Subject: Steering servo for our 1/24 drift cars

Hello,

We run indoor drift tracks where visitors hire 1/24 scale cars by the half hour. They hit kerbs, hold the wheel hard over against a wall and never notice a jammed tyre. The steering servo is what we replace most. We'd like our own micro servo, for the hire fleet and our shops, about 5,000 a year. We aim to pay no more than €45 each, horn included.

It must drop into our present cars. Two M2 pan head screws hold it, 24.2 mm apart on its long centreline, with the shaft on that line 4.5 mm from their midpoint. Please stay within 32 × 12.5 mm, and 27 mm from the underside to the shaft's tip. Our horns have the 25-tooth micro spline, 4.9 mm across, with an M2.5 screw. The receiver gives 4.8 to 6 V and 333 Hz pulses centred on 1520 µs, through a three-pole ZH plug with 1.5 mm pitch and 1 A contacts. It sits 80 mm away. The servo and horn together should weigh under 15 g.

At 6 V we need 60° in 0.065 s, and 1.4 kg on a 10 mm arm. At 4.8 V we need 0.118 N·m of static torque. Travel should be at least 80° each way. The shaft must stand 0.16 N·m, 16 N sideways near its tip, and 40 N straight down when staff press a horn on.

When a driver keeps the wheel over, the servo should go on holding that 1.4 kg and must not burn out. The halls are dry, but full of carpet fluff and tyre dust. Cars left in vans see anything from -10 to +60 °C, and go straight to work.

Our workshop should be able to open it and change a gear without soldering.

Regards,
Fleet manager

## Design

**What fits between two screws**

The chassis screws settle the length. M2 pan heads are 4 mm across, so at 24.2 mm pitch they leave 20.2 mm between them. I make the body 20 mm long and 11.3 mm wide, with ears for the screws. The motor, the position sensor and the output shaft must share that.

The full load is 1.4 kg × 9.81 × 10 mm = 0.137 N·m at 6 V. The speed is 60° in 0.065 s, or 154 rpm. A brushless motor would last longer, but it needs a three-phase drive and rotor sensing, which work against the €45. An iron-cored brushed motor is cheap, but its heavy rotor is slow to start and reverse. I take a bought coreless motor, 8 mm across and 10 mm long, with 6 Ω, 1.4 mN·m/A and a mechanical time constant of 10 ms at most. A 10 mm motor beside an 8 mm sensor centred on the shaft would leave 0.5 mm for the wall between them and the end wall together, just where the lead has to come out.

With 0.4 Ω in the bridge, shunt and lead, stall at 6 V draws 6 / 6.4 = 0.94 A at 20 °C, just inside the plug's 1 A. At -10 °C the winding has only about 5.3 Ω and would draw 6 / 5.7 = 1.05 A, so the controller must limit the current to 1 A. The 0.94 A gives 1.31 mN·m, or 1.05 mN·m at 4.8 V.

**A ratio between two limits**

I allow 60% efficiency. The 4.8 V torque then needs at least 0.118 / (0.00105 × 0.6) = 187 : 1. The motor's ideal free speed is 6 / 0.0014 = 4,290 rad/s, or 40,900 rpm. Starting takes 0.011 s of the 0.065 s, so the shaft must reach 60 / (0.054 × 6) = 185 rpm, which allows at most 221 : 1. I choose 9:38, 9:44, 13:40 and 10:32, together 203 : 1.

Three equal stages would need 5.9 : 1 each. With a 10-tooth pinion of module 0.25, the last wheel would be 14.7 mm across, and we have 12.5 mm at most. Four stages fit, but not in a row with each on its own axis: their centre distances add up to 19.4 mm before any wheel has its radius. So the first and third gears share a fixed pin, 5.3 mm from the shaft, and the second runs loose on the output spindle. The motor stands 3.525 mm beyond the pin.

At 0.16 N·m the last mesh carries 0.16 / 0.00404 = 40 N. Over a 2.2 mm face at module 0.25, with a form factor of 0.4, that is about 180 MPa in the tooth roots. Acetal gears would be quiet and cheap, but that is far beyond their strength. I use case-hardening steel 16MnCr5.

Our hobs start at module 0.3, where the 44-tooth wheel alone would be 13.2 mm across. Metal injection moulding makes the finer teeth, and makes each wheel and its pinion in one piece. That saves cutting and joining six sets of teeth, which serves the price. The bores are cored and sized by a broach to 0.015 mm of play, and the thrust faces are ground.

Along the line of action that tooth force is 40 / cos 26°, about 44 N, and it also bends the 1 mm pin. Taken as simply supported, the pin sees 44 × 3.98 × 1.35 / 5.33 = 44 N·mm, or 450 MPa. A soft wire would bend, so I buy a hardened needle roller, 1 × 7.8 mm.

**Holding the shaft**

A side load of 16 N, 1 mm below the tip, acts 3.95 mm above the middle of the upper bearing. The bearings are 8.1 mm apart, so the upper one takes 16 × 12.05 / 8.1 = 24 N and the lower one 8 N. A plain bush would be smaller, but grit would soon wear it. I use two shielded ball bearings. The upper one, 5 × 8 × 2.5 mm, passes over the 4.9 mm spline. The lower one is 1.5 × 6 × 3 mm.

Each bearing has one ring pressed and one sliding, so the case opens without force through the balls. A push on the shaft goes from the spindle's shoulder through a 0.2 mm shim into the lower bearing; a pull goes into the upper one. The shim is chosen to leave 0.03 mm of end play.

The controller turns the shaft 90° each way. At 95° a lug on the output gear meets the end of a track in the cover, so a failed sensor can't wind the shaft round. At 0.16 N·m the lug takes about 37 N. A run into the stop at full speed hits harder, and must be worked out.

**A case that carries heat away**

A moulded plastic case would be cheaper per piece, but it would keep the motor's heat in. Aluminium 6061-T6 carries the heat out and holds a pressed bearing. Die casting would need three tools, and the seats would still have to be machined. At 5,000 a year I mill all three pieces and anodise them.

The middle case is the frame. Its deck holds the lower bearing, the pin's lower end and the motor, which is centred by its boss and bonded into an 8.1 mm bore. The top cover holds the upper bearing and the pin's other end, cut from one zero so that the gear centres agree. The bottom cover closes over the board and the motor's tail. It is deep only under the motor; towards the shaft its underside rises by 3 mm. The slanted side grooves and the two raised triangles on top are appearance.

The ears are 0.9 mm thick and 7.8 mm wide. Under the 40 N push the nearer one takes 27 N at 2.1 mm from the body: 58 N·mm, or 55 MPa.

**Board and lead**

A potentiometer with 210° of track sits under the lower bearing, on a flat of the spindle. It reads the output itself, so the controller can correct the gears' backlash. The board lies below it, 0.8 mm thick, with two wings reaching round the motor and notches that sit on pegs of the middle case.

The lead's 0.8 mm cores pass through the 1.25 mm between the motor's tail and the floor. A soft grommet moulded onto the lead holds it in an S-bend, and its flange takes a pull against the end wall.

**Building and opening it**

It goes together upside down, so that each gear has a shaft to sit on. The pin goes into the top cover, then the output gear with its bearing, the third, second and first gears, the shim, and the middle case. The potentiometer follows with the flat in view, then the motor, board, grommet and bottom cover. Four M1.2 screws form their own threads in the top cover.

To change a gear, the workshop removes the screws with the servo upside down and lifts the two lower pieces together. The gears stay on the pin and spindle, and no solder joint is touched.

**Check against the brief**

- Size: met. 28.2 mm over the ears, 11.3 mm wide, 24.2 mm to the shaft's tip.
- Screws, shaft position, spline, horn thread and plug: met, though the M2 heads clear the body by just 0.1 mm and the plug needs that current limit.
- Pulse signal: the controller is laid out for 333 Hz about 1520 µs; to be tested.
- Lead: met, about 100 mm outside the case.
- Mass: 12 g estimated with the horn; to be weighed.
- Torque: 0.128 N·m at 4.8 V and 0.16 N·m at 6 V by calculation. Both rest on the 60%, and the first has only 8% in hand; to be tested. At 60 °C the copper has 16% more resistance, which leaves 4.8 / 7.34 × 0.0014 × 203 × 0.6 = 0.112 N·m at 4.8 V: missed. That takes a motor of at most 5.6 Ω, under the same current limit.
- Speed: not yet shown. A controller limit of 154 rpm would give 60° in 0.065 s only once the shaft is moving, and would miss it from standstill. So the controller lets the free shaft reach what the motor gives, about 190 rpm: 60° then takes 60 / (190 × 6) = 0.053 s, which leaves 0.012 s for starting. A 0.5 g rotor with its mass some 2.9 mm from the axis would lose 0.0005 × 0.0029² × 6.4 / 0.0014² = 0.014 s, so I order the motor with a mechanical time constant of 10 ms at most, which allows a rotor of 0.39 g at most; I count on 0.35 g. With the 0.4 Ω outside the motor it loses 0.010 × 6.4 / 6 = 0.011 s, which makes 0.064 s in all. That leaves just 0.001 s, so the start must still be timed.
- Travel: met, 90° each way.
- Shaft loads: the tooth roots (180 MPa, against some 300 under reversing load), pin (450, against some 700 in fatigue) and ears (55, against a yield of 240) hold. Bending of the 1.8 mm spindle is still to be worked out. The bearings under side load and torque together, the small one and the formed screw threads under the 40 N push, and the tooth flanks over a season of kerbs are to be tested.
- Lasting hold: friction helps at rest, so 1.4 kg takes 0.137 × 0.6 / (203 × 0.0014) = 0.29 A. A stall at 6 V puts 0.94² × 6 = 5.3 W into a rotor of just 0.35 g, which warms its copper by 5.3 / (0.35 × 0.38) = 40 K each second. So after 1 s of stall the controller falls back to 0.4 A, about 1 W in the winding, which still holds it. In hot air it must cut back further, and I estimate that the full hold is lost above about 55 °C. At 60 °C this target is missed. The same current heats it equally, so the cut-back must start at least 60 − 55 = 5 K higher, with a controller, sensor and motor chosen for that heat, perhaps at more cost. The 55 °C is a guess, so the hold, and a stall on top of it, must be tried in air at 60 °C before the new limit is set.
- Cold start at -10 °C, burn-out protection, and wear of brushes and sensor track in hire use: to be tested.
- Dust: the bearings are shielded but the seams are not sealed; to be tested.
- Gear change without soldering: met for the output gear and the three gears between it and the motor; missed for the motor pinion, which is pressed onto a bonded and soldered motor. For that, we supply the middle case as a spare from the first delivery, complete from pinion to plug and with its heat cut-back calibrated; it costs more than a gear and needs its shim chosen again. There are three cautions. A new output gear needs its upper bearing pressed on and its shim chosen again. On closing, the flat must find the sensor blind, helped only by a ramp and a coned mouth. The formed threads engage just 2.1 to 2.4 mm, so they won't stand endless reopening.
- Price: not costed; it must be, against the €45, before release. Moulded one-piece gears, a stock motor and bearings, and a needle roller as the pin serve it.

Two more weaknesses stay open. There is no clutch, so a kerb hit goes straight into the teeth; unless the fleet manager can confirm a servo saver in the cars, the horn needs one. The shaft will have about 1° of lost motion, which the controller can correct but a driver may feel; drivers must try it first.

Not yet in the model below are the current limit, the 5.6 Ω motor and the later heat cut-back, with the controller, sensor and motor that it calls for. They hold up the release.

design.py (build123d, millimetres) builds the pieces and their assembly, and ends with product, the parts list, where each made piece names the folder of its shop programs. Its other words: bodies: what moves as one, the first standing still; joins: how the copies of a body hold; joints: a tree, each at 0 in the pose drawn; couples: gears, screws, belts and cables; cables: drawn only; order: each copy with the way it comes from, and how far; show: about six seconds of the product at work; stands: false if it is held, hung or bolted down; mounted: what a wall, door or bench holds; beside: lies by the product; yearly: how many are made in a year; spec: the ratings, loads, sizes and flows of such a product; drives: what moves each axis; tools: tool points with their payload.

FILE: design.py
"""Micro steering servo for 1/24 scale cars: milled aluminium case, coreless motor, four spur stages, 25-tooth spline."""
import math

from build123d import *


# Case. Heights count from the underside; the three case pieces share that origin.
length, width, corner_r = 20, 11.3, 0.5
lower_seam, upper_seam = 5.5, 11.2
ledge_z, plateau_z, brow_z, tier_z, crown_z = 17.2, 18, 18.8, 20.5, 21
rim_chamfer, trim_chamfer, edge_break, lead_in = 0.25, 0.2, 0.1, 0.15
shaft_x, shaft_hole_d = -4.5, 5.3
ear_z, ear_t, ear_w, ear_span, ear_r, ear_root_r = 13.7, 0.9, 7.8, 28.2, 2.6, 1.2
ear_hole_d, ear_pitch = 2.3, 24.2  # for M2 chassis screws
plateau_end, plateau_r = 9.1, 4.8
ledge_fade = (5.9, 6.6)  # the ledge's chamfer runs out between these
tier_r, flank_angle, tier_nose_r = 5.1, 30, 1
tier_fade_angle, bevel_start, bevel_tip, bevel_tip_r = 22, 1.4, 3.9, 0.15
crown_r, crown_kink, crown_tip = 4.65, 1.4, 2.75
brow_tail, brow_tip, brow_knee, brow_bevel, brow_tip_r = (1.9, 4.8), (7.2, 1.4), (4.55, 4.8), 0.5, 0.05
heel_z = 3  # the underside at the shaft end
waves = [(-6.2, heel_z, 1.2), (-5.4, 1.3, 0.8), (-2.9, 0.7, 1.2), (-2.3, 0, 1)]  # x, z, radius
groove_r, groove_depth, groove_angle = 0.794, 0.55, 20
grooves = [(-6.1, 4.35, 10), (2.75, 4.3, 6)]  # x, z, length

# Gear train, from the motor to the output: module, pinion teeth, wheel teeth, the pinion's profile shift, pressure angle, backlash, face width
# The teeth are moulded, since the shop's hobs begin at module 0.3, with which this ratio has no room in the case
stages = [(0.15, 9, 38, 0.5, 20, 0.03, 0.5), (0.2, 9, 44, 0.5, 20, 0.03, 0.7), (0.2, 13, 40, 0.5, 25, 0.02, 1.2), (0.25, 10, 32, 0.4, 25, 0.035, 2.2)]
pinion_addendum = 0.9
wheel_gap, end_play, bore_play = 0.15, 0.03, 0.015  # between the wheels, between ground faces, and in the greased bores
centres = [m * (pinion + wheel) / 2 for m, pinion, wheel, *_ in stages]
centres[3] = centres[2]  # the last mesh is spread to suit the others, which thickens its wheel's teeth
ratios = [wheel / pinion for _, pinion, wheel, *_ in stages]
faces = [face for *_, face in stages]
pin_x = shaft_x + centres[3]
motor_x = pin_x + centres[0]
pin_d, pin_length, pin_boss_d = 1, 7.8, 2.4  # DIN 5402 needle roller
pin_press_d, pin_slip_d = pin_d - 0.01, pin_d + 0.005  # its seats in the top cover and in the deck
pin_pilot_d, chip_room = 0.95, 0.4
second_bore, hub_d, collar_ds = 1.8, 2.4, (1.45, 2.25, 2)  # hub and collars are the gears' thrust faces

# Output gear and its bearings
spline_teeth, spline_d, spline_root_d, spline_top, spline_foot = 25, 4.9, 4.25, 24.2, 20.9  # 25T micro servo spline
spline_land, spline_gap, spline_chamfer = 0.16, 0.1, 0.4
horn_thread, horn_thread_depth, horn_core_d, horn_core_depth, horn_sink_d = 2.5, 4, 2.05, 5, 2.9
upper_bearing = (5, 8, 2.5, 5.8, 7.2)  # bore, outside, width, inner ring's outside, outer ring's bore
lower_bearing = (1.5, 6, 3, 2.9, 5)
# Each bearing has one ring pressed and one sliding, so that the case closes and opens with no force through the balls.
# The upper one takes a pull on the spline; the lower one takes a push, from the spindle's shoulder through the shim that sets the end play.
journal_d, upper_seat_d = upper_bearing[0] + 0.004, upper_bearing[1] + 0.01
spindle_d, lower_seat_d = lower_bearing[0] - 0.005, lower_bearing[1] - 0.01
stub_d = second_bore - bore_play  # the spindle above its shoulder, where the second gear runs
shim_bore, shim_d, shim_t = 1.52, 2.6, 0.2
spindle_flat, spindle_end, flat_length, flat_ramp = 1.2, 7.3, 2.3, 0.4
travel, stop_travel = 90, 95
lug_circle, lug_r, lug_h, track_r = 3.95, 0.7, 1.6, 0.8  # the stop lug and its track
upper_bearing_z = tier_z - upper_bearing[2]
wheel_z = [upper_bearing_z - sum(face + wheel_gap for face in faces[k:]) for k in range(4)]
deck_z, deck_t = wheel_z[0] - wheel_gap, 0.8
pin_boss_z = wheel_z[0] - end_play
pin_z = deck_z - deck_t + 0.05
shoulder_z = deck_z + shim_t + end_play
lower_bearing_z = deck_z - lower_bearing[2]

# Motor and sensor
motor_d, motor_length, motor_cap_d, motor_cap_h, motor_edge_r, motor_boss_d, motor_boss_h = 8, 10, 7.4, 1.2, 0.3, 2.5, 0.5
motor_pilot_d, glue_play = motor_boss_d + 0.01, 0.1  # the boss centres the motor in the deck; the can is only bonded
motor_shaft_d, motor_shaft_length, motor_pinion_h = 0.7, 1.9, 1.2
pinion_bore = 0.68  # takes the straight knurl of the motor's shaft, which is drawn plain
can_wall, magnet_d, winding_t, air_gap = 0.4, 5.8, 0.4, 0.15
motor_z = deck_z - deck_t
sensor_w, sensor_h, sensor_corner, sensor_boss_h, sensor_rotor_d, sensor_window_d, sensor_pilot_d = 8, 2.2, 2, 0.3, 2.6, 2, 3.3
sensor_grip = 0.02  # the rotor's D is so much smaller than the spindle's, and turns with it without play
sensor_z = lower_bearing_z - 0.4
leg_d, leg_x, leg_clip = 0.4, -7.5, 0.45

# Rooms in the case: x from, x to, half width, and x + y along the cut corners that carry the screws
gear_room, gear_room_z = (-9.3, 9.3, 4.95, 11.25), 16.45
wheel_bore_d, seat_mouth_d, pinion_room_d, race_relief_d, race_relief = 8.65, 8.2, 3.6, 6.6, 0.1
relief_d, relief_z = 7.4, 17.3
sensor_room = (-8.8, -0.2, 4.05, 10.7)
board_seat = (-9.3, 9.3, 4.6, 11.2)
tail_room, tail_floors = (-8.9, 9.3, 4.2, 10.7), [(-8.9, 3.45), (-4.9, 1.9), (-1.7, 0.6)]  # floors: x from, z
room_r, spigot_play, key_h, key_span = 1.3, 0.03, 0.6, (2.2, 6.9)

# Case screws, M1.2 with JCIS No. 0 pan heads, thread-forming since the shop has no tap so small
screw_x, screw_y, screw_d, screw_pitch, screw_head_d, screw_head_h = 8.55, 4.15, 1.2, 0.25, 1.8, 0.5
screw_long, screw_short, long_seat_z, short_seat_z = 12, 10, 1.3, 3.6
pilot_d, pilot_depth, screw_hole_d, counterbore_d = 1.1, 3.5, 1.3, 2
screw_spots = [(sx * screw_x, sy * screw_y) for sx in (1, -1) for sy in (1, -1)]

# Board, film and lead
board_t, board_end, board_play, board_float, film_t = 0.8, 2, 0.2, 0.1, 0.05
board_z = lower_seam - board_t
board_seat_z = board_z - board_float
peg_x, peg_y, peg_d, peg_slot_w = 0.3, 4, 1, 1.05  # two pegs of the middle case locate the board
peg_spots = [(peg_x, side * peg_y) for side in (1, -1)]
pad_x, pad_pitch, pad_hole_d = -1.3, 1.3, 0.6
leg_spots = [(leg_x, k * pad_pitch) for k in (-1, 0, 1)]
wire_spots = [(pad_x, k * pad_pitch) for k in (-2, -1, 0, 1, 2)]
core_d, motor_wire_d, motor_wire_x = 0.8, 0.4, 5.5
notch_w, notch_z, notch_wall, flange_w, flange_slot, tongue_h = 3.8, 1.6, 0.6, 5.2, 1.2, 0.8
grommet_back, grommet_nose, grommet_play, grommet_squeeze, grommet_lead_in = 8.45, 0.4, 0.05, 0.1, 0.3
lead_low, lead_r, rise_x, rise_angle, rise_run, outlet_angle = 1.05, 2.45, 6.9, 72, 0.5, 26  # the lead's S-bend round the motor's tail
loop_x, loop_r, plug_x = 54, 12, 36  # 100 mm of lead outside the case
plug_size, plug_pitch, plug_row = (5, 6, 3.4), 1.5, 1.4  # JST ZHR-3

# Horn, supplied loose
horn_hub_d, horn_h, horn_socket, horn_arm_t, horn_tip_d, horn_screw_hole_d = 7.5, 3.8, 2.8, 2, 4.4, 2.7
horn_undercut_d, horn_undercut_w = 5.3, 0.7  # the broach runs out here, and its chips fall free
horn_holes, horn_hole_d, spline_play = (7, 10, 13), 2, 0.05
horn_place, horn_screw_place = (44, 11), (44, 19)

UP = (Align.CENTER, Align.CENTER, Align.MIN)
DOWN = (Align.CENTER, Align.CENTER, Align.MAX)


def level(z):
    return Plane.XY.offset(z)


def polar(r, degrees, x=0, y=0):
    return x + r * math.cos(math.radians(degrees)), y + r * math.sin(math.radians(degrees))


def heading(degrees):
    return [math.cos(math.radians(degrees)), 0, math.sin(math.radians(degrees))]


def body_outline():
    with BuildSketch() as s:
        RectangleRounded(length, width, corner_r)
    return s.sketch


def ear_outline():
    """The body with both ears."""
    with BuildSketch() as s:
        Rectangle(length, width)
        Rectangle(ear_span, ear_w)
        fillet([v for v in s.vertices() if abs(v.X) > length / 2 + 1], ear_r)
        fillet([v for v in s.vertices() if abs(v.Y) > width / 2 - 0.01], corner_r)
        fillet([v for v in s.vertices() if abs(abs(v.X) - length / 2) + abs(abs(v.Y) - ear_w / 2) < 0.01], ear_root_r)
    return s.sketch


def plateau_outline():
    with BuildSketch() as s:
        with Locations((-length / 2, 0)):
            Rectangle(length / 2 + plateau_end, width, align=(Align.MIN, Align.CENTER))
        fillet(s.vertices().group_by(Axis.X)[-1], plateau_r)
        fillet(s.vertices().group_by(Axis.X)[0], corner_r)
    return s.sketch


def flank_y(r, angle, x):
    """Half the width at x between two flanks that leave a circle about the shaft at that angle."""
    return (r - (x - shaft_x) * math.sin(math.radians(angle))) / math.cos(math.radians(angle))


def teardrop(r, angle, points, nose_r=0):
    """A circle about the shaft that runs into flanks, and on through points to a tip on the centre line."""
    with BuildSketch() as s:
        with BuildLine():
            x, y = polar(r, 90 - angle, shaft_x)
            ThreePointArc((x, y), (shaft_x - r, 0), (x, -y))
            Polyline((x, y), *points, *[(px, -py) for px, py in points[-2::-1]], (x, -y))
        make_face()
        if nose_r:
            fillet(s.vertices().sort_by(Axis.X)[-1], nose_r)
    return s.sketch


def tier_outline():
    return teardrop(tier_r, flank_angle, [(shaft_x + tier_r / math.sin(math.radians(flank_angle)), 0)], tier_nose_r)


def tier_top():
    """The upper edge of the lower tier's chamfer, which fades out along the flanks, and of the bevels at its nose."""
    r = tier_r - trim_chamfer
    start = Vector(bevel_start, flank_y(tier_r, flank_angle, bevel_start))
    slope = start.Y / (bevel_tip - start.X)
    x = (slope * bevel_tip - flank_y(r, tier_fade_angle, 0)) / (slope - math.tan(math.radians(tier_fade_angle)))
    return teardrop(r, tier_fade_angle, [(x, flank_y(r, tier_fade_angle, x)), (bevel_tip, 0)], bevel_tip_r)


def crown_outline():
    return teardrop(crown_r, flank_angle, [(crown_kink, flank_y(crown_r, flank_angle, crown_kink)), (crown_tip, 0)])


def brow_outline(side, top=False):
    """One of the two raised triangles: its wall, or the edge of its flat top."""
    knee = (brow_knee[0] - brow_bevel * top, brow_knee[1])
    with BuildSketch() as s:
        Polygon(*[(x, side * y) for x, y in (brow_tail, brow_tip, knee)[::side]], align=None)
        offset(amount=brow_tip_r + trim_chamfer * (not top))
    return s.sketch


def bevelled(top, z, height):
    """A solid that widens at 45 degrees from the outline top at z down through height."""
    with BuildSketch(level(z - height)) as s:
        add(top)
        offset(amount=height)
    return Solid.extrude_taper(s.sketch.face(), (0, 0, height), 45)


def room_outline(room, inset=0, x_from=None, x_to=None, r=room_r):
    """A milled room, with its corners cut across where the case screws pass."""
    x0, x1, half, diagonal = room
    with BuildSketch() as s:
        x0, x1 = (x0 if x_from is None else x_from) + inset, (x1 if x_to is None else x_to) - inset
        with Locations(((x0 + x1) / 2, 0)):
            Rectangle(x1 - x0, 2 * (half - inset))
        Rectangle(diagonal * math.sqrt(2) - 2 * inset, diagonal * math.sqrt(2) - 2 * inset, rotation=45, mode=Mode.INTERSECT)
        fillet(s.vertices(), r - inset)
    return s.sketch


def track_sweep():
    """Half the angle of the stop track, about the direction away from the pinion. The lug meets its end at the wheel's bore."""
    def half(r):
        return math.degrees(math.acos((lug_circle ** 2 + (wheel_bore_d / 2) ** 2 - r ** 2) / (lug_circle * wheel_bore_d)))

    return stop_travel + half(lug_r) - half(track_r)


def track_outline():
    with BuildSketch() as s:
        SlotArc(Edge.make_three_point_arc(*[polar(lug_circle, 180 + a, shaft_x) for a in (-track_sweep(), 0, track_sweep())]), 2 * track_r)
    return s.sketch


def key_outline():
    """The middle case's lower spigot, of which the motor's bore leaves two cheeks."""
    with BuildSketch() as s:
        add(room_outline(board_seat, spigot_play))
        with Locations((sum(key_span) / 2, 0)):
            Rectangle(key_span[1] - key_span[0], width, mode=Mode.INTERSECT)
    return s.sketch


def notch_outline():
    """The lead's outlet, with the cross slot that locks the grommet."""
    with BuildSketch() as s:
        with Locations((length / 2, 0)):
            Rectangle(2 * notch_wall + flange_slot, notch_w)
        with Locations((length / 2 - notch_wall - flange_slot / 2, 0)):
            SlotOverall(flange_w, flange_slot, rotation=90)
    return s.sketch


def tongue_pocket():
    """The pocket in the middle case that takes the top of the grommet's flange; it is open to the motor's bore."""
    with BuildSketch() as s:
        with Locations((length / 2 - notch_wall - flange_slot, 0)):
            RectangleRounded(2 * flange_slot, flange_w, flange_slot / 2)
    return s.sketch


def underside_profile():
    """What is cut from under the bottom cover, seen from the side."""
    with BuildSketch() as s:
        with BuildLine():
            Polyline((-length / 2 - 3, heel_z), *[w[:2] for w in waves], (2, 0), (2, -1), (-length / 2 - 3, -1), close=True)
        make_face()
        for x, z, r in waves:
            fillet(s.vertices().sort_by_distance((x, z, 0))[0], r)
    return s.sketch


def groove_ends(x, z, run):
    return (x, z), polar(run, -groove_angle, x, z)


def involute(angle):
    return math.tan(angle) - angle


def gear_outline(stage, wheel):
    """Involute teeth with round roots. Pinions are shifted outward; wheels as far as the centre distance asks, and are thinned by the backlash."""
    m, pinion_teeth, wheel_teeth, pinion_shift, pressure_angle, backlash, _ = stages[stage]
    alpha, pair = math.radians(pressure_angle), (pinion_teeth + wheel_teeth) / 2
    wheel_shift = (involute(math.acos(m * pair * math.cos(alpha) / centres[stage])) - involute(alpha)) * pair / math.tan(alpha) - pinion_shift
    teeth, shift, addendum, play = (wheel_teeth, wheel_shift, 1, backlash) if wheel else (pinion_teeth, pinion_shift, pinion_addendum, 0)
    pitch_r, step = m * teeth / 2, 360 / teeth
    base_r, tip_r, root_r = pitch_r * math.cos(alpha), pitch_r + m * (addendum + shift), pitch_r - m * (1.25 - shift)
    foot_r = root_r + 0.25 * m
    radii = [foot_r + (tip_r - foot_r) * t for t in ((0, 0.5, 1) if teeth > 35 else (0, 0.15, 0.35, 0.65, 1))]  # a strongly curved flank takes two arcs

    def half(r):
        thickness = m * (math.pi / 2 + 2 * shift * math.tan(alpha)) - play
        return math.degrees(thickness / (2 * pitch_r) + involute(alpha) - involute(math.acos(min(1, base_r / r))))

    with BuildSketch() as s:
        with BuildLine():
            for a in (k * step for k in range(teeth)):
                for side in (-1, 1):
                    flank = [polar(r, a + side * half(r)) for r in radii]
                    for k in range(0, len(flank) - 1, 2):
                        ThreePointArc(*flank[k:k + 3])
                ThreePointArc(*[polar(tip_r, a + side * half(tip_r)) for side in (-1, 0, 1)])
                ThreePointArc(polar(foot_r, a + half(foot_r)), polar(root_r, a + step / 2), polar(foot_r, a + step - half(foot_r)))
        make_face()
    return s.sketch


def pinion_blank(stage, height):
    """A pinion on z = 0, with its teeth chamfered at the upper end, which slides into mesh."""
    m, teeth, _, shift, *_ = stages[stage]
    top_r = m * (teeth / 2 + pinion_addendum + shift) - edge_break
    with BuildPart() as p:
        extrude(gear_outline(stage, wheel=False), height, dir=(0, 0, 1))
        Cone(top_r + height, top_r, height, align=UP, mode=Mode.INTERSECT)
    return p.part


def spline_points(play=0):
    step = 360 / spline_teeth
    land, gap = math.degrees(spline_land / spline_d), math.degrees(spline_gap / spline_root_d)
    tooth = [(spline_root_d, gap - step / 2), (spline_d, -land), (spline_d, land), (spline_root_d, step / 2 - gap)]
    return [polar(d / 2 + play, k * step + a) for k in range(spline_teeth) for d, a in tooth]


def horn_outline():
    angle = math.degrees(math.acos((horn_hub_d - horn_tip_d) / 2 / horn_holes[-1]))
    with BuildSketch() as s:
        with BuildLine():
            hub = ThreePointArc(*[polar(horn_hub_d / 2, a) for a in (angle, 180, -angle)])
            tip = ThreePointArc(*[polar(horn_tip_d / 2, a, horn_holes[-1]) for a in (-angle, 0, angle)])
            Line(hub @ 1, tip @ 0)
            Line(tip @ 1, hub @ 0)
        make_face()
    return s.sketch


def rim(part, z):
    """The outer edges of the largest flat face at height z."""
    flats = [f for f in part.faces().filter_by(Plane.XY) if abs(f.center().Z - z) < 1e-4]
    return max(flats, key=lambda f: f.area).outer_wire().edges()


def mouths(part, z, d):
    """The round edges of diameter d at height z."""
    return [e for e in part.edges().filter_by(GeomType.CIRCLE) if abs(e.radius - d / 2) < 1e-4 and abs(e.arc_center.Z - z) < 1e-4]


def make_ears():
    with BuildPart() as p:
        extrude(level(ear_z - ear_t) * ear_outline(), ear_t)
        with GridLocations(ear_pitch, 0, 2, 1):
            Cylinder(ear_hole_d / 2, crown_z, align=UP, mode=Mode.SUBTRACT)
        chamfer(p.edges().group_by(Axis.Z)[-1], edge_break)
    return p.part


def make_top_cover():
    with BuildPart() as p:
        # body, with the ledge at the lead end
        extrude(level(upper_seam) * body_outline(), ledge_z - upper_seam)
        chamfer(rim(p, ledge_z), rim_chamfer)
        with BuildSketch(level(upper_seam)):
            add(body_outline())
            with Locations((ledge_fade[1], 0)):
                Rectangle(length, 2 * width, align=(Align.MIN, Align.CENTER), mode=Mode.SUBTRACT)
        extrude(amount=ledge_z - upper_seam)
        for side in (1, -1):
            with BuildSketch(Plane.YZ.offset(ledge_fade[1])) as run_out:
                with Locations((side * width / 2, ledge_z)):
                    RegularPolygon(rim_chamfer, 4)
            loft([run_out.sketch.face(), Vertex(ledge_fade[0], side * width / 2, ledge_z)], mode=Mode.SUBTRACT)
        # plateau
        extrude(level(ledge_z) * plateau_outline(), plateau_z - ledge_z)
        chamfer(rim(p, plateau_z), rim_chamfer)
        add(make_ears())
        # the two tiers of the boss, and the brows
        add(Solid.extrude(level(plateau_z) * tier_outline().face(), (0, 0, tier_z - plateau_z)) & bevelled(tier_top(), tier_z, tier_z - plateau_z))
        extrude(level(tier_z) * crown_outline(), crown_z - tier_z, dir=(0, 0, 1))
        chamfer(rim(p, crown_z), trim_chamfer)
        for side in (1, -1):
            add(Solid.extrude(level(plateau_z) * brow_outline(side).face(), (0, 0, brow_z - plateau_z)) & bevelled(brow_outline(side, True), brow_z, brow_z - plateau_z))
        # gear room, stop track and bearing seat
        extrude(level(upper_seam) * room_outline(gear_room), gear_room_z - upper_seam, mode=Mode.SUBTRACT)
        extrude(level(upper_seam) * track_outline(), wheel_z[3] + lug_h + wheel_gap - upper_seam, dir=(0, 0, 1), mode=Mode.SUBTRACT)
        for x, d, z in ((shaft_x, wheel_bore_d, upper_bearing_z), (shaft_x, upper_seat_d, tier_z), (shaft_x, race_relief_d, tier_z + race_relief),
                        (shaft_x, shaft_hole_d, crown_z), (motor_x, relief_d, relief_z), (pin_x, pinion_room_d, upper_bearing_z),
                        (pin_x, pin_press_d, pin_z + pin_length), (pin_x, pin_pilot_d, pin_z + pin_length + chip_room)):
            with Locations((x, 0, z)):
                Cylinder(d / 2, z - gear_room_z, align=DOWN, mode=Mode.SUBTRACT)
        # lead-ins of the bearing's and the pin's seats; the latter's cone also breaks the mouth of the pinion's room
        with Locations((shaft_x, 0, upper_bearing_z)):
            Cone(seat_mouth_d / 2, upper_seat_d / 2, edge_break, align=UP, mode=Mode.SUBTRACT)
        spot_depth = upper_bearing_z + pin_d / 2 + edge_break - gear_room_z
        with Locations((pin_x, 0, gear_room_z)):
            Cone(spot_depth, 0, spot_depth, align=UP, mode=Mode.SUBTRACT)
        with Locations(*[(x, y, upper_seam) for x, y in screw_spots]):
            Cylinder(pilot_d / 2, pilot_depth, align=UP, mode=Mode.SUBTRACT)
        chamfer(next(w for w in p.faces().sort_by(Axis.Z)[0].inner_wires() if w.length > length).edges(), lead_in)
    return p.part


def make_middle_case():
    with BuildPart() as p:
        extrude(level(lower_seam) * body_outline(), upper_seam - lower_seam)
        # the deck is the spigot for the top cover; two cheeks key the bottom cover
        extrude(level(upper_seam) * room_outline(gear_room, spigot_play), deck_z - upper_seam)
        chamfer(rim(p, deck_z), trim_chamfer)
        extrude(level(lower_seam - key_h) * key_outline(), key_h)
        chamfer(rim(p, lower_seam - key_h), lead_in)
        with Locations((pin_x, 0, deck_z)):
            Cylinder(pin_boss_d / 2, pin_boss_z - deck_z, align=UP)
        # pegs for the board, and the pocket for the grommet
        with Locations(*[(x, y, lower_seam) for x, y in peg_spots]):
            Cylinder(peg_d / 2, key_h, align=DOWN)
        chamfer(mouths(p, lower_seam - key_h, peg_d), lead_in)
        extrude(level(lower_seam) * tongue_pocket(), tongue_h, mode=Mode.SUBTRACT)
        # seats of motor, sensor, bearing and pin
        extrude(level(lower_seam) * room_outline(sensor_room), sensor_z - lower_seam, mode=Mode.SUBTRACT)
        for x, d, z0, z1 in ((motor_x, motor_d + glue_play, 0, motor_z), (motor_x, motor_pilot_d, motor_z, deck_z), (shaft_x, sensor_pilot_d, sensor_z, deck_z),
                             (shaft_x, lower_seat_d, lower_bearing_z, deck_z), (pin_x, pin_slip_d, motor_z, pin_boss_z)):
            with Locations((x, 0, z0)):
                Cylinder(d / 2, z1 - z0, align=UP, mode=Mode.SUBTRACT)
        with Locations((motor_x, 0, lower_seam - key_h)):
            Cone((motor_d + glue_play) / 2 + edge_break, (motor_d + glue_play) / 2, edge_break, align=UP, mode=Mode.SUBTRACT)
        chamfer(mouths(p, deck_z, lower_seat_d) + mouths(p, pin_boss_z, pin_slip_d) + mouths(p, motor_z, motor_pilot_d), edge_break)
        with Locations(*screw_spots):
            Cylinder(screw_hole_d / 2, upper_seam, align=UP, mode=Mode.SUBTRACT)
    return p.part


def make_bottom_cover():
    with BuildPart() as p:
        extrude(body_outline(), lower_seam)
        extrude(Plane.XZ * underside_profile(), width, both=True, mode=Mode.SUBTRACT)
        # slanted grooves in both sides
        for side in (1, -1):
            for x, z, run in grooves:
                axis = Axis((x, side * (width / 2 + groove_r - groove_depth), z), heading(-groove_angle))
                with BuildSketch(Plane(axis.position, x_dir=axis.direction, z_dir=(0, 1, 0))):
                    with Locations((run / 2, 0)):
                        SlotCenterToCenter(run, 2 * groove_r)
                        Rectangle(2 * run, 2 * groove_r, align=(Align.CENTER, Align.MIN), mode=Mode.INTERSECT)
                revolve(axis=axis, mode=Mode.SUBTRACT)
        # seat of the board, and the stepped room for the motor's tail and the lead
        extrude(level(board_seat_z) * room_outline(board_seat), lower_seam - board_seat_z, mode=Mode.SUBTRACT)
        for x, z in tail_floors:
            extrude(level(z) * room_outline(tail_room, x_from=x), board_seat_z - z, mode=Mode.SUBTRACT)
        chamfer(next(w for w in p.faces().sort_by(Axis.Z)[-1].inner_wires()).edges(), edge_break)
        extrude(level(notch_z) * notch_outline(), lower_seam - notch_z, mode=Mode.SUBTRACT)
        for x, y in screw_spots:
            with Locations((x, y)):
                Cylinder(screw_hole_d / 2, lower_seam, align=UP, mode=Mode.SUBTRACT)
                Cylinder(counterbore_d / 2, short_seat_z if x < 0 else long_seat_z, align=UP, mode=Mode.SUBTRACT)
    return p.part


def make_output_gear(stock=0, tapped=True):
    """Wheel, stop lug, spline and sensor spindle in one; z = 0 is the wheel's underside. stock lies on what is ground: journals, shoulders and flat."""
    seat, foot, top, step, end = (z - wheel_z[3] for z in (upper_bearing_z, spline_foot, spline_top, shoulder_z, spindle_end))
    with BuildPart() as p:
        with BuildSketch(level(foot)):
            Polygon(*spline_points(), align=None)
        extrude(amount=top - foot)
        with Locations((0, 0, foot)):
            Cone(spline_d / 2 - spline_chamfer + top - foot, spline_d / 2 - spline_chamfer, top - foot, align=UP, mode=Mode.INTERSECT)
        journal_r, stub_r, spindle_r, shoulder_r = journal_d / 2 + stock, stub_d / 2 + stock, spindle_d / 2 + stock, upper_bearing[3] / 2 - edge_break
        with BuildSketch(Plane.XZ):
            Polygon((0, end), (spindle_r - lead_in, end), (spindle_r, end + lead_in), (spindle_r, step - stock), (stub_r, step - stock), (stub_r, 0), (shoulder_r, 0),
                    (shoulder_r, seat + stock), (journal_r, seat + stock), (journal_r, foot - lead_in), (spline_d / 2, foot), (0, foot), align=None)
        revolve(axis=Axis.Z)
        extrude(level(-stock) * gear_outline(3, wheel=True), faces[3] + stock, dir=(0, 0, 1))
        with BuildSketch(level(-stock)):
            with Locations((-lug_circle + lug_r, 0)):
                SlotCenterToCenter(2 * lug_r, 2 * lug_r)
        extrude(amount=lug_h + stock)
        # the flat, with a ramp that turns the sensor's rotor into line
        flat_x = spindle_flat - spindle_d / 2 + 2 * stock
        with BuildSketch(Plane.XZ):
            Polygon((flat_x - flat_ramp / 2, end), (spindle_d, end), (spindle_d, end + flat_length), (flat_x, end + flat_length), (flat_x, end + flat_ramp), align=None)
        extrude(amount=spindle_d, both=True, mode=Mode.SUBTRACT)
        with Locations((0, 0, top)):
            Cylinder(horn_core_d / 2, horn_core_depth, align=DOWN, mode=Mode.SUBTRACT)
            Cone(horn_core_d / 2, horn_sink_d / 2, (horn_sink_d - horn_core_d) / 2, align=DOWN, mode=Mode.SUBTRACT)
            if tapped:
                Cylinder(horn_thread / 2, horn_thread_depth, align=DOWN, mode=Mode.SUBTRACT)
    return p.part


def compound_gear(stage, bore, stock, hub=0):
    """The wheel of one stage under the pinion of the next; z = 0 is the wheel's underside. stock lies on the two ground ends.
    The collar keeps the pinion's teeth off what lies above."""
    foot, height = 0 if hub else -stock, faces[stage] + wheel_gap + faces[stage + 1]
    with BuildPart() as p:
        extrude(level(foot) * gear_outline(stage, wheel=True), faces[stage] - foot, dir=(0, 0, 1))
        add(pinion_blank(stage + 1, height))
        Cylinder(collar_ds[stage] / 2, height + wheel_gap - end_play + stock, align=UP)
        if hub:
            Cylinder(hub_d / 2, hub + stock, align=DOWN)
        Cylinder(bore / 2, length, mode=Mode.SUBTRACT)
    return p.part


def make_first_gear(bore=pin_d + bore_play, stock=0):
    return compound_gear(0, bore, stock)


def make_second_gear(bore=second_bore, stock=0):
    return compound_gear(1, bore, stock, hub=wheel_z[1] - shoulder_z)


def make_third_gear(bore=pin_d + bore_play, stock=0):
    return compound_gear(2, bore, stock)


def make_motor_pinion(bore=pinion_bore):
    with BuildPart() as p:
        add(pinion_blank(0, motor_pinion_h))
        Cylinder(bore / 2, length, mode=Mode.SUBTRACT)
    return p.part


def board_outline():
    """Its two wings reach round the motor, and are notched for the pegs."""
    with BuildSketch() as s:
        add(room_outline(board_seat, board_play, x_to=board_end + board_play))
        with Locations((motor_x, 0)):
            Circle(motor_d / 2 + board_play, mode=Mode.SUBTRACT)
        with Locations(*[(x, y + math.copysign(0.5, y)) for x, y in peg_spots]):
            SlotCenterToCenter(1, peg_slot_w, rotation=90, mode=Mode.SUBTRACT)
    return s.sketch


def make_control_board():
    with BuildPart() as p:
        extrude(board_outline(), board_t, dir=(0, 0, 1))
        with Locations(*leg_spots, *wire_spots):
            Hole(pad_hole_d / 2)
    return p.part


def film_outline():
    return room_outline(tail_room, board_play, x_to=tail_floors[1][0], r=0.9)


def make_insulating_film():
    with BuildPart() as p:
        extrude(film_outline(), film_t)
    return p.part


def lead_rise():
    """x, z and heading along the lead's S-bend, from under the motor to outside the case."""
    knee = polar(lead_r, rise_angle - 90, rise_x, lead_low + lead_r)
    hip = polar(rise_run, rise_angle, *knee)
    outlet = polar(lead_r, outlet_angle + 90, *polar(lead_r, rise_angle - 90, *hip))
    return [(rise_x, lead_low, 0), (*knee, rise_angle), (*hip, rise_angle), (*outlet, outlet_angle)]


def lead_way():
    """The ribbon along that bend, in the grommet's coordinates."""
    foot, knee, hip, outlet = [(x - length / 2, 0, z - notch_z) for x, z, _ in lead_rise()]
    with BuildPart() as p:
        with BuildLine():
            TangentArc(foot, knee, tangent=heading(0))
            Line(knee, hip)
            TangentArc(hip, outlet, tangent=heading(rise_angle))
        with BuildSketch(Plane(foot, x_dir=(0, 1, 0), z_dir=heading(0))):
            SlotOverall(3 * core_d, core_d)
        sweep()
    return p.part


def make_grommet():
    """The strain relief, moulded onto the ribbon, which it holds in its S-bend. Its flange bears on the inside of the end wall. x = 0 is the case's end face."""
    back, front = grommet_back - length / 2, -notch_wall - grommet_play
    height = lower_seam - notch_z
    with BuildPart() as p:
        with Locations((back, 0)):
            Box(grommet_nose - back, notch_w - 2 * grommet_play, height + grommet_squeeze, align=(Align.MIN, Align.CENTER, Align.MIN))
        chamfer(p.edges().filter_by(Axis.X).group_by(Axis.Z)[0], grommet_lead_in)
        with BuildPart():
            with BuildSketch():
                with Locations(((back + front) / 2, 0)):
                    SlotOverall(flange_w - 4 * grommet_play, front - back, rotation=90)
            extrude(amount=height + tongue_h - grommet_play)
            with BuildSketch(Plane.YZ) as side:
                Rectangle(flange_w - 4 * grommet_play + 0.1, height + tongue_h - grommet_play, align=(Align.CENTER, Align.MIN))
                chamfer(side.vertices(), grommet_lead_in + 0.05)
            extrude(amount=2 * back, mode=Mode.INTERSECT)
        add(lead_way(), mode=Mode.SUBTRACT)
    return p.part


def make_horn():
    with BuildPart() as p:
        extrude(horn_outline(), horn_arm_t, dir=(0, 0, 1))
        Cylinder(horn_hub_d / 2, horn_h, align=UP)
        chamfer(rim(p, 0) + rim(p, horn_h), rim_chamfer)
        Cylinder(horn_screw_hole_d / 2, horn_h, align=UP, mode=Mode.SUBTRACT)
        with Locations(*[(x, 0) for x in horn_holes]):
            Hole(horn_hole_d / 2)
        with BuildSketch(level(horn_h)):
            Polygon(*spline_points(spline_play), align=None)
        extrude(amount=-horn_socket, mode=Mode.SUBTRACT)
        with Locations((0, 0, horn_h - horn_socket)):
            Cylinder(horn_undercut_d / 2, horn_undercut_w, align=UP, mode=Mode.SUBTRACT)
        with Locations((0, 0, horn_h)):
            Cone(spline_root_d / 2, spline_d / 2 + edge_break, (spline_d - spline_root_d) / 2 + edge_break, align=DOWN, mode=Mode.SUBTRACT)
    return p.part


def make_ring(bore, outside, height):
    with BuildPart() as p:
        Cylinder(outside / 2, height, align=UP)
        Hole(bore / 2)
    return p.part


def make_inner_ring(bearing):
    return make_ring(bearing[0], bearing[3], bearing[2])


def make_outer_ring(bearing):
    """With its shields, which lie a little below the faces, and the room of its balls"""
    with BuildPart() as p:
        Cylinder(bearing[1] / 2, bearing[2], align=UP)
        Hole(bearing[3] / 2 + 0.02)
        with Locations((0, 0, 0), (0, 0, bearing[2])):
            Cylinder(bearing[4] / 2, 2 * edge_break, mode=Mode.SUBTRACT)
        chamfer(mouths(p, 0, bearing[1]) + mouths(p, bearing[2], bearing[1]), edge_break)
    return p.part


def make_gear_pin():
    with BuildPart() as p:
        Cylinder(pin_d / 2, pin_length, align=UP)
        chamfer(p.edges().filter_by(GeomType.CIRCLE), edge_break)
    return p.part


def make_motor_can():
    """The can with its brush cap, and the magnet that stands inside the winding."""
    with BuildPart() as p:
        Cylinder(motor_d / 2, motor_length - motor_cap_h, align=DOWN)
        Cylinder(motor_cap_d / 2, motor_length, align=DOWN)
        fillet(mouths(p, 0, motor_d) + mouths(p, -motor_length, motor_cap_d), motor_edge_r)
        Cylinder(motor_boss_d / 2, motor_boss_h, align=UP)
        with Locations((0, 0, -can_wall)):
            Cylinder(motor_d / 2 - can_wall, motor_length - motor_cap_h - 2 * can_wall, align=DOWN, mode=Mode.SUBTRACT)
            Cylinder(magnet_d / 2, motor_length - 2 * motor_cap_h - 2 * can_wall, align=DOWN)
            Cylinder(motor_shaft_d, motor_length - 3 * can_wall, align=DOWN, mode=Mode.SUBTRACT)
        with Locations((0, 0, motor_boss_h)):
            Cylinder(motor_shaft_d / 2 + 0.005, motor_length + motor_boss_h - 0.2, align=DOWN, mode=Mode.SUBTRACT)
    return p.part


def make_motor_rotor():
    """The knurled shaft with its ironless bell winding."""
    with BuildPart() as p:
        with Locations((0, 0, motor_shaft_length)):
            Cylinder(motor_shaft_d / 2, motor_shaft_length + motor_length - 0.23, align=DOWN)
        floor = motor_cap_h + can_wall + air_gap - motor_length
        with Locations((0, 0, floor)):
            Cylinder(magnet_d / 2 + air_gap + winding_t, -floor - 1, align=UP)
        with BuildSketch(level(floor + 2 * winding_t)):
            Circle(magnet_d / 2 + air_gap)
            Circle(motor_shaft_d / 2, mode=Mode.SUBTRACT)
        extrude(amount=motor_length, mode=Mode.SUBTRACT)
    return p.part


def make_sensor_body():
    """The rotor's D shows through the window in its back."""
    with BuildPart() as p:
        Box(sensor_w, sensor_w, sensor_h, align=DOWN)
        chamfer(p.edges().filter_by(Axis.Z), sensor_corner)
        Cylinder(sensor_pilot_d / 2 - 0.025, sensor_boss_h, align=UP)
        with Locations((0, 0, sensor_boss_h)):
            Cylinder(sensor_rotor_d / 2 + 0.02, sensor_h, align=DOWN, mode=Mode.SUBTRACT)
        Hole(sensor_window_d / 2)
        with Locations(*[(x - shaft_x, y) for x, y in leg_spots]):
            Cylinder(leg_d / 2, sensor_z - board_z + leg_clip, align=DOWN)
    return p.part


def make_sensor_rotor():
    """Its D has a coned mouth."""
    top = sensor_boss_h - edge_break
    with BuildPart() as p:
        with BuildSketch(level(top)):
            Circle(sensor_rotor_d / 2)
            Circle((spindle_d - sensor_grip) / 2, mode=Mode.SUBTRACT)
            with Locations((spindle_flat - (spindle_d + sensor_grip) / 2, 0)):
                Rectangle(spindle_d - spindle_flat + 0.1, spindle_d, align=(Align.MIN, Align.CENTER))
        extrude(amount=2 * edge_break - sensor_h)
        with Locations((0, 0, top)):
            Cone(spindle_d / 2 + lead_in - 0.5, spindle_d / 2 + lead_in, 0.5, align=DOWN, mode=Mode.SUBTRACT)
    return p.part


def make_screw(d, shank, head_d, head_h):
    """A pan head screw with a cross recess."""
    with BuildPart() as p:
        Cylinder(head_d / 2, head_h, align=UP)
        fillet(mouths(p, head_h, head_d), head_h / 2)
        Cylinder(d / 2, shank, align=DOWN)
        chamfer(mouths(p, -shank, d), d / 8)
        with Locations((0, 0, head_h)):
            for turn in (0, 90):
                Box(0.55 * head_d, 0.14 * head_d, 0.65 * head_h, rotation=(0, 0, turn), align=DOWN, mode=Mode.SUBTRACT)
    return p.part


def make_plug():
    """The cores enter at x = 0; two ribs key it in the receiver's socket."""
    deep, wide, high = plug_size
    with BuildPart() as p:
        Box(deep, wide - 1, high - 0.6, align=(Align.MIN, Align.CENTER, Align.MIN))
        Box(1, wide, high, align=(Align.MIN, Align.CENTER, Align.MIN))
        with GridLocations(0, wide - 1.6, 1, 2):
            Box(deep - 1, 0.6, high, align=(Align.MIN, Align.CENTER, Align.MIN))
        for k in (-1, 0, 1):
            with Locations((0, k * plug_pitch, plug_row)):
                Box(2, 1.1, 1.4, mode=Mode.SUBTRACT)
            with Locations((deep, k * plug_pitch, plug_row)):
                Box(6, 0.6, 0.6, mode=Mode.SUBTRACT)
    return p.part


def meshed(wheel_turn, stage, toward):
    """The turn at which a stage's pinion, lying in the direction toward from its wheel, meshes with it."""
    _, pinion, wheel, *_ = stages[stage]
    return (toward + 180 + (180 - wheel * (wheel_turn - toward)) / pinion) % (360 / pinion)


third_turn = meshed(0, 3, 0)
second_turn = meshed(third_turn, 2, 180)
first_turn = meshed(second_turn, 1, 0)
motor_turn = meshed(first_turn, 0, 0)


def lead_core(k):
    """One core of the lead: from its pad down, under the motor, up through the grommet, and round one loop to the plug."""
    y, turn_r, low = k * core_d, loop_r + k * core_d, core_d / 2
    way = [(pad_x, k * pad_pitch, board_z, -90), (pad_x, k * pad_pitch, lead_low + lead_r, -90), (pad_x + lead_r, k * pad_pitch, lead_low, 0),
           *[(x, y, z, a) for x, z, a in lead_rise()], (12.3, y, 5.4, 21), (15.5, y, 6.3, 9), (20, y, 6.6, -1), (25, y, 6.1, -9), (36, y, 3.2, -16), (loop_x, y, low, 0)]
    through = [["case", [x, y, z], heading(a)] for x, y, z, a in way]
    through += [["case", [*polar(turn_r, a, loop_x, -loop_r), low], [*polar(1, a - 90), 0]] for a in (0, -90)]
    through += [["case", [plug_x + x, -2 * loop_r - k * plug_pitch, plug_row], heading(180)] for x in (2, -1)]
    return {"d": core_d, "finish": "black plastic", "through": through}


def motor_wire(side, finish):
    """From the motor's cap along the floor, and up to its pad."""
    r, y, low = 3 * motor_wire_d + 0.05, side * 2 * pad_pitch, tail_floors[2][1] + motor_wire_d
    way = [(motor_wire_x, motor_z - motor_length, -135), (motor_wire_x - 2, low, 180), (pad_x + r, low, 180), (pad_x, low + r, 90), (pad_x, board_z, 90)]
    return {"d": motor_wire_d, "finish": finish, "through": [["case", [x, y, z], heading(a)] for x, z, a in way]}

if __name__ == "__main__":
    long_screw = make_screw(screw_d, screw_long, screw_head_d, screw_head_h)
    short_screw = make_screw(screw_d, screw_short, screw_head_d, screw_head_h)
    assembly = Compound(children=[
        Location((0, 0, 0)) * make_top_cover(),  # Top cover-1
        Location((0, 0, 0)) * make_middle_case(),  # Middle case-1
        Location((0, 0, 0)) * make_bottom_cover(),  # Bottom cover-1
        Location((shaft_x, 0, wheel_z[3])) * make_output_gear(),  # Output gear-1
        Location((pin_x, 0, wheel_z[2]), (0, 0, third_turn)) * make_third_gear(),  # Third gear-1
        Location((shaft_x, 0, wheel_z[1]), (0, 0, second_turn)) * make_second_gear(),  # Second gear-1
        Location((pin_x, 0, wheel_z[0]), (0, 0, first_turn)) * make_first_gear(),  # First gear-1
        Location((motor_x, 0, motor_z + motor_shaft_length - motor_pinion_h), (0, 0, motor_turn)) * make_motor_pinion(),  # Motor pinion-1
        Location((pin_x, 0, pin_z)) * make_gear_pin(),  # Gear pin-1
        Location((shaft_x, 0, upper_bearing_z)) * make_outer_ring(upper_bearing),  # Upper bearing outer ring-1
        Location((shaft_x, 0, upper_bearing_z)) * make_inner_ring(upper_bearing),  # Upper bearing inner ring-1
        Location((shaft_x, 0, lower_bearing_z)) * make_outer_ring(lower_bearing),  # Lower bearing outer ring-1
        Location((shaft_x, 0, lower_bearing_z)) * make_inner_ring(lower_bearing),  # Lower bearing inner ring-1
        Location((shaft_x, 0, deck_z)) * make_ring(shim_bore, shim_d, shim_t),  # Shim-1
        Location((motor_x, 0, motor_z)) * make_motor_can(),  # Motor can-1
        Location((motor_x, 0, motor_z)) * make_motor_rotor(),  # Motor rotor-1
        Location((shaft_x, 0, sensor_z)) * make_sensor_body(),  # Potentiometer-1
        Location((shaft_x, 0, sensor_z)) * make_sensor_rotor(),  # Potentiometer rotor-1
        Location((0, 0, board_z)) * make_control_board(),  # Control board-1
        Location((0, 0, tail_floors[0][1])) * make_insulating_film(),  # Insulating film-1
        Location((length / 2, 0, notch_z)) * make_grommet(),  # Grommet-1
        *[Location((x, y, long_seat_z), (180, 0, 0)) * long_screw for x, y in screw_spots[:2]],  # Long case screw
        *[Location((x, y, short_seat_z), (180, 0, 0)) * short_screw for x, y in screw_spots[2:]],  # Short case screw
        Location((plug_x, -2 * loop_r, 0), (0, 0, 180)) * make_plug(),  # Plug-1
        Location((*horn_place, 0)) * make_horn(),  # Horn-1
        Location((*horn_screw_place, 2.1), (180, 0, 0)) * make_screw(horn_thread, 4, 5, 2.1),  # Horn screw-1
    ])

RED, STEEL = "#a3162b anodised aluminium", "steel"
ALUMINIUM, GEAR_STEEL = "aluminium 6061-T6", "case-hardening steel 16MnCr5"
MOTOR = "coreless DC motor 8 x 10, 6 V, 6 ohm, 1.4 mNm/A, mechanical time constant 10 ms at most, knurled shaft 0.7"
SENSOR = "servo potentiometer 5k, 8 x 8 x 2.2, 210 degrees, hollow rotor"
UPPER, LOWER = "shielded ball bearing MR85ZZ 5 x 8 x 2.5", "shielded ball bearing 601XZZ 1.5 x 6 x 3"
Z, BELOW = [0, 0, 1], [0, 0, -1]


def case_screw(shank):
    return {"bought": f"thread-forming pan head screw M1.2 x {shank}, cross recess", "material": "steel", "finish": "blackened steel",
            "threads": [{"male": True, "d": screw_d, "pitch": -screw_pitch, "from": [0, 0, 0], "to": [0, 0, -shank]}]}


product = {
    "name": "Micro steering servo",
    "yearly": 5000,
    "pieces": {
        "Top cover": {"folder": "top_cover", "material": ALUMINIUM, "finish": RED},
        "Middle case": {"folder": "middle_case", "material": ALUMINIUM, "finish": RED},
        "Bottom cover": {"folder": "bottom_cover", "material": ALUMINIUM, "finish": RED},
        "Output gear": {"folder": "output_gear", "material": GEAR_STEEL, "finish": "nickel steel"},
        "Third gear": {"folder": "third_gear", "material": GEAR_STEEL, "finish": STEEL},
        "Second gear": {"folder": "second_gear", "material": GEAR_STEEL, "finish": STEEL},
        "First gear": {"folder": "first_gear", "material": GEAR_STEEL, "finish": STEEL},
        "Motor pinion": {"folder": "motor_pinion", "material": GEAR_STEEL, "finish": STEEL},
        "Control board": {"folder": "control_board", "material": "FR4", "finish": "green plastic"},
        "Insulating film": {"folder": "insulating_film", "material": "PET", "finish": "#c98a1e plastic"},
        "Grommet": {"folder": "grommet", "material": "TPE", "finish": "black rubber"},
        "Horn": {"folder": "horn", "material": ALUMINIUM, "finish": RED},
        "Gear pin": {"bought": "needle roller DIN 5402 1 x 7.8, hardened and ground", "material": "bearing steel 100Cr6", "finish": STEEL},
        "Upper bearing outer ring": {"bought": UPPER, "material": "bearing steel 100Cr6", "finish": STEEL, "grams": 0.23},
        "Upper bearing inner ring": {"bought": UPPER, "material": "bearing steel 100Cr6", "finish": STEEL, "grams": 0.11},
        "Lower bearing outer ring": {"bought": LOWER, "material": "bearing steel 100Cr6", "finish": STEEL, "grams": 0.3},
        "Lower bearing inner ring": {"bought": LOWER, "material": "bearing steel 100Cr6", "finish": STEEL, "grams": 0.1},
        "Shim": {"bought": "shim washer 1.5 x 2.6 x 0.2, hardened, in steps of 0.02", "material": "spring steel", "finish": STEEL},
        "Motor can": {"bought": MOTOR, "material": "steel", "finish": "nickel steel", "grams": 1.9},
        "Motor rotor": {"bought": MOTOR, "material": "copper", "finish": "copper", "grams": 0.35},
        "Potentiometer": {"bought": SENSOR, "material": "PBT-GF30", "finish": "#58b04a plastic", "grams": 0.3},
        "Potentiometer rotor": {"bought": SENSOR, "material": "acetal (POM)", "finish": "black plastic", "grams": 0.02},
        "Long case screw": case_screw(screw_long),
        "Short case screw": case_screw(screw_short),
        "Plug": {"bought": "plug JST ZHR-3, 1.5 mm pitch, 1 A, with crimped contacts", "material": "PA6", "finish": "white plastic", "grams": 0.12},
        "Horn screw": {"bought": "ISO7045 M2.5x4"},
    },
    "bodies": {
        "case": ["Top cover-1", "Middle case-1", "Bottom cover-1"],
        "output": ["Output gear-1", "Upper bearing inner ring-1", "Lower bearing inner ring-1", "Shim-1", "Potentiometer rotor-1"],
        "third gear": ["Third gear-1"],
        "second gear": ["Second gear-1"],
        "first gear": ["First gear-1"],
        "rotor": ["Motor rotor-1", "Motor pinion-1"],
    },
    "joins": [
        ["Upper bearing inner ring-1", "Output gear-1", "press"],
        ["Lower bearing outer ring-1", "Middle case-1", "press"],
        ["Gear pin-1", "Top cover-1", "press"],
        ["Potentiometer rotor-1", "Output gear-1", "press"],
        ["Motor pinion-1", "Motor rotor-1", "press"],
        ["Motor can-1", "Middle case-1", "glue"],
        ["Potentiometer-1", "Middle case-1", "glue"],
        ["Potentiometer-1", "Control board-1", "solder"],
        ["Insulating film-1", "Bottom cover-1", "glue"],
    ],
    "joints": [
        # The range is the controller's; the lug meets its stops 5 degrees further on.
        {"name": "output", "type": "hinge", "on": "case", "moves": "output", "at": [shaft_x, 0, upper_bearing_z], "axis": Z, "range": [-travel, travel]},
        {"name": "third gear", "type": "hinge", "on": "case", "moves": "third gear", "at": [pin_x, 0, wheel_z[2]], "axis": Z},
        # The second gear runs on the output's spindle, not in the case; its turns are counted from the case
        {"name": "second gear", "type": "hinge", "on": "case", "moves": "second gear", "at": [shaft_x, 0, wheel_z[1]], "axis": Z},
        {"name": "first gear", "type": "hinge", "on": "case", "moves": "first gear", "at": [pin_x, 0, wheel_z[0]], "axis": Z},
        {"name": "rotor", "type": "hinge", "on": "case", "moves": "rotor", "at": [motor_x, 0, motor_z], "axis": Z},
    ],
    "couples": [
        {"follows": "third gear", "drive": "output", "ratio": -ratios[3], "between": ["Third gear-1", "Output gear-1"]},
        {"follows": "second gear", "drive": "third gear", "ratio": -ratios[2], "between": ["Second gear-1", "Third gear-1"]},
        {"follows": "first gear", "drive": "second gear", "ratio": -ratios[1], "between": ["First gear-1", "Second gear-1"]},
        {"follows": "rotor", "drive": "first gear", "ratio": -ratios[0], "between": ["Motor pinion-1", "First gear-1"]},
    ],
    # Through 0.4 ohm of bridge, shunt and lead, and 203 : 1 at 60 %, the motor gives 0.128 N m or 152 rpm at 4.8 V, and 0.16 N m (0.94 A) or 193 rpm at 6 V.
    # As on all such servos, rated is the static torque at 4.8 V, which it may push with for a second or two; speed is the free shaft's at 6 V, which the controller doesn't limit.
    # U1 sums the square of the shunt's current: after 1 s of stall at 6 V (40 K in the winding) it falls back to 0.4 A (1 W).
    # That moves 0.068 N m, and holds the full payload, which at rest takes 0.3 A (0.5 W), since the train's friction then helps.
    # Heat cut-back: U1 reads its own temperature sensor, calibrated at the final test, and lowers that lasting current as far as it must to stay under 83 C.
    "drives": [{"joint": "output", "by": ["Motor can-1", "Motor rotor-1"], "rated": 0.118, "peak": 0.16, "speed": 1140, "brake": False}],
    # The load acts at the middle hole of the horn, once that is screwed on with thread lock
    "tools": [{"on": "Output gear-1", "at": [shaft_x + horn_holes[1], 0, spline_top], "payload_kg": 1.4}],
    # Rails: VBAT, 4.8 to 6 V and 0.95 A at stall, from the receiver through the plug's middle pole (1 A); +3V3, 8 mA, from regulator U2.
    # Motor: bridge Q1 to Q4 (2.5 A), all four gates worked by U1, through the red and blue wires; shunt R2 gives U1 its current.
    # U1 brakes the motor before it reverses it: that current, 0.92 A at full speed, stays in the low sides and doesn't pass the plug.
    # Potentiometer: +3V3, wiper to the converter of controller U1, and ground, through its three legs.
    # Pulse, 333 Hz about 1520 us: the lead's third core, through R1 to U1. No holding brake, fan or stop button: the car's switch cuts VBAT.
    "cables": [lead_core(-1), lead_core(0), lead_core(1), motor_wire(1, "red plastic"), motor_wire(-1, "blue plastic")],
    # The servo is built upside down, with the top cover in a nest and the spline held at mid travel.
    "order": [
        {"group": "output", "steps": [{"put": ["Output gear-1"]}, {"put": ["Upper bearing inner ring-1", "Upper bearing outer ring-1"], "from": Z, "travel": 8}]},
        {"group": "motor", "steps": [{"put": ["Motor can-1", "Motor rotor-1"]}, {"put": ["Motor pinion-1"], "from": Z, "travel": 3}]},
        {"group": "deck", "steps": [{"put": ["Middle case-1"]}, {"put": ["Lower bearing outer ring-1", "Lower bearing inner ring-1"], "from": Z, "travel": 4}]},
        {"group": "bottom", "steps": [{"put": ["Bottom cover-1"]}, {"put": ["Insulating film-1"], "from": Z, "travel": 4}]},
        {"put": ["Top cover-1"]},
        {"put": ["Gear pin-1"], "from": BELOW, "travel": 11},
        # Grease: 0.05 g of synthetic gear grease with PTFE (NLGI 1, -40 to 120 C) on pin, spindle, thrust faces, all teeth and the shaft's hole
        {"put": ["@output"], "from": BELOW, "travel": 15},
        {"put": ["Third gear-1"], "from": BELOW, "travel": 11},
        {"put": ["Second gear-1"], "from": BELOW, "travel": 10},
        {"put": ["First gear-1"], "from": BELOW, "travel": 8},
        {"put": ["Shim-1"], "from": BELOW, "travel": 8},
        # The deck finds the spindle, then the top cover's rim, then the pin. Sensor and motor follow, with the spindle's flat in view.
        {"put": ["@deck"], "from": BELOW, "travel": 8},
        {"put": ["Potentiometer-1", "Potentiometer rotor-1"], "from": BELOW, "travel": 8},
        # Motor wires and lead, with grommet and plug, are soldered to the board on the bench; only the sensor's legs are soldered in the case.
        {"put": ["@motor"], "from": BELOW, "travel": 12},
        {"put": ["Control board-1"], "from": BELOW, "travel": 5},
        {"put": ["Grommet-1"], "from": BELOW, "travel": 6},
        {"put": ["@bottom"], "from": BELOW, "travel": 6},
        {"put": ["Long case screw-1", "Long case screw-2", "Short case screw-1", "Short case screw-2"], "from": BELOW, "travel": 15},
        {"put": ["Plug-1", "Horn-1", "Horn screw-1"], "from": Z, "travel": 8},
    ],
    "show": [
        {"move": {"output": 45}, "seconds": 0.8},
        {"move": {"output": -45}, "seconds": 1.2},
        {"move": {"output": travel}, "seconds": 1.5},
        {"move": {"output": -travel}, "seconds": 1.7},
        {"move": {"output": 0}, "seconds": 1},
    ],
    "stands": False,
    "mounted": ["Top cover-1"],
    "beside": ["Horn-1", "Horn screw-1"],
    # The mass is an estimate: 11 g for the servo, 1 g for the horn with its screw.
    "spec": {"grams": 12, "volts": 6, "watts": 5.7,
             "loads": [{"joint": "output", "newton_metres": 0.16}, {"on": "Output gear-1", "newtons": 16, "way": [0, 1, 0], "at": [shaft_x, 0, spline_top - 1]},
                       {"on": "Output gear-1", "newtons": 40, "way": BELOW, "at": [shaft_x, 0, spline_top]}]},
}
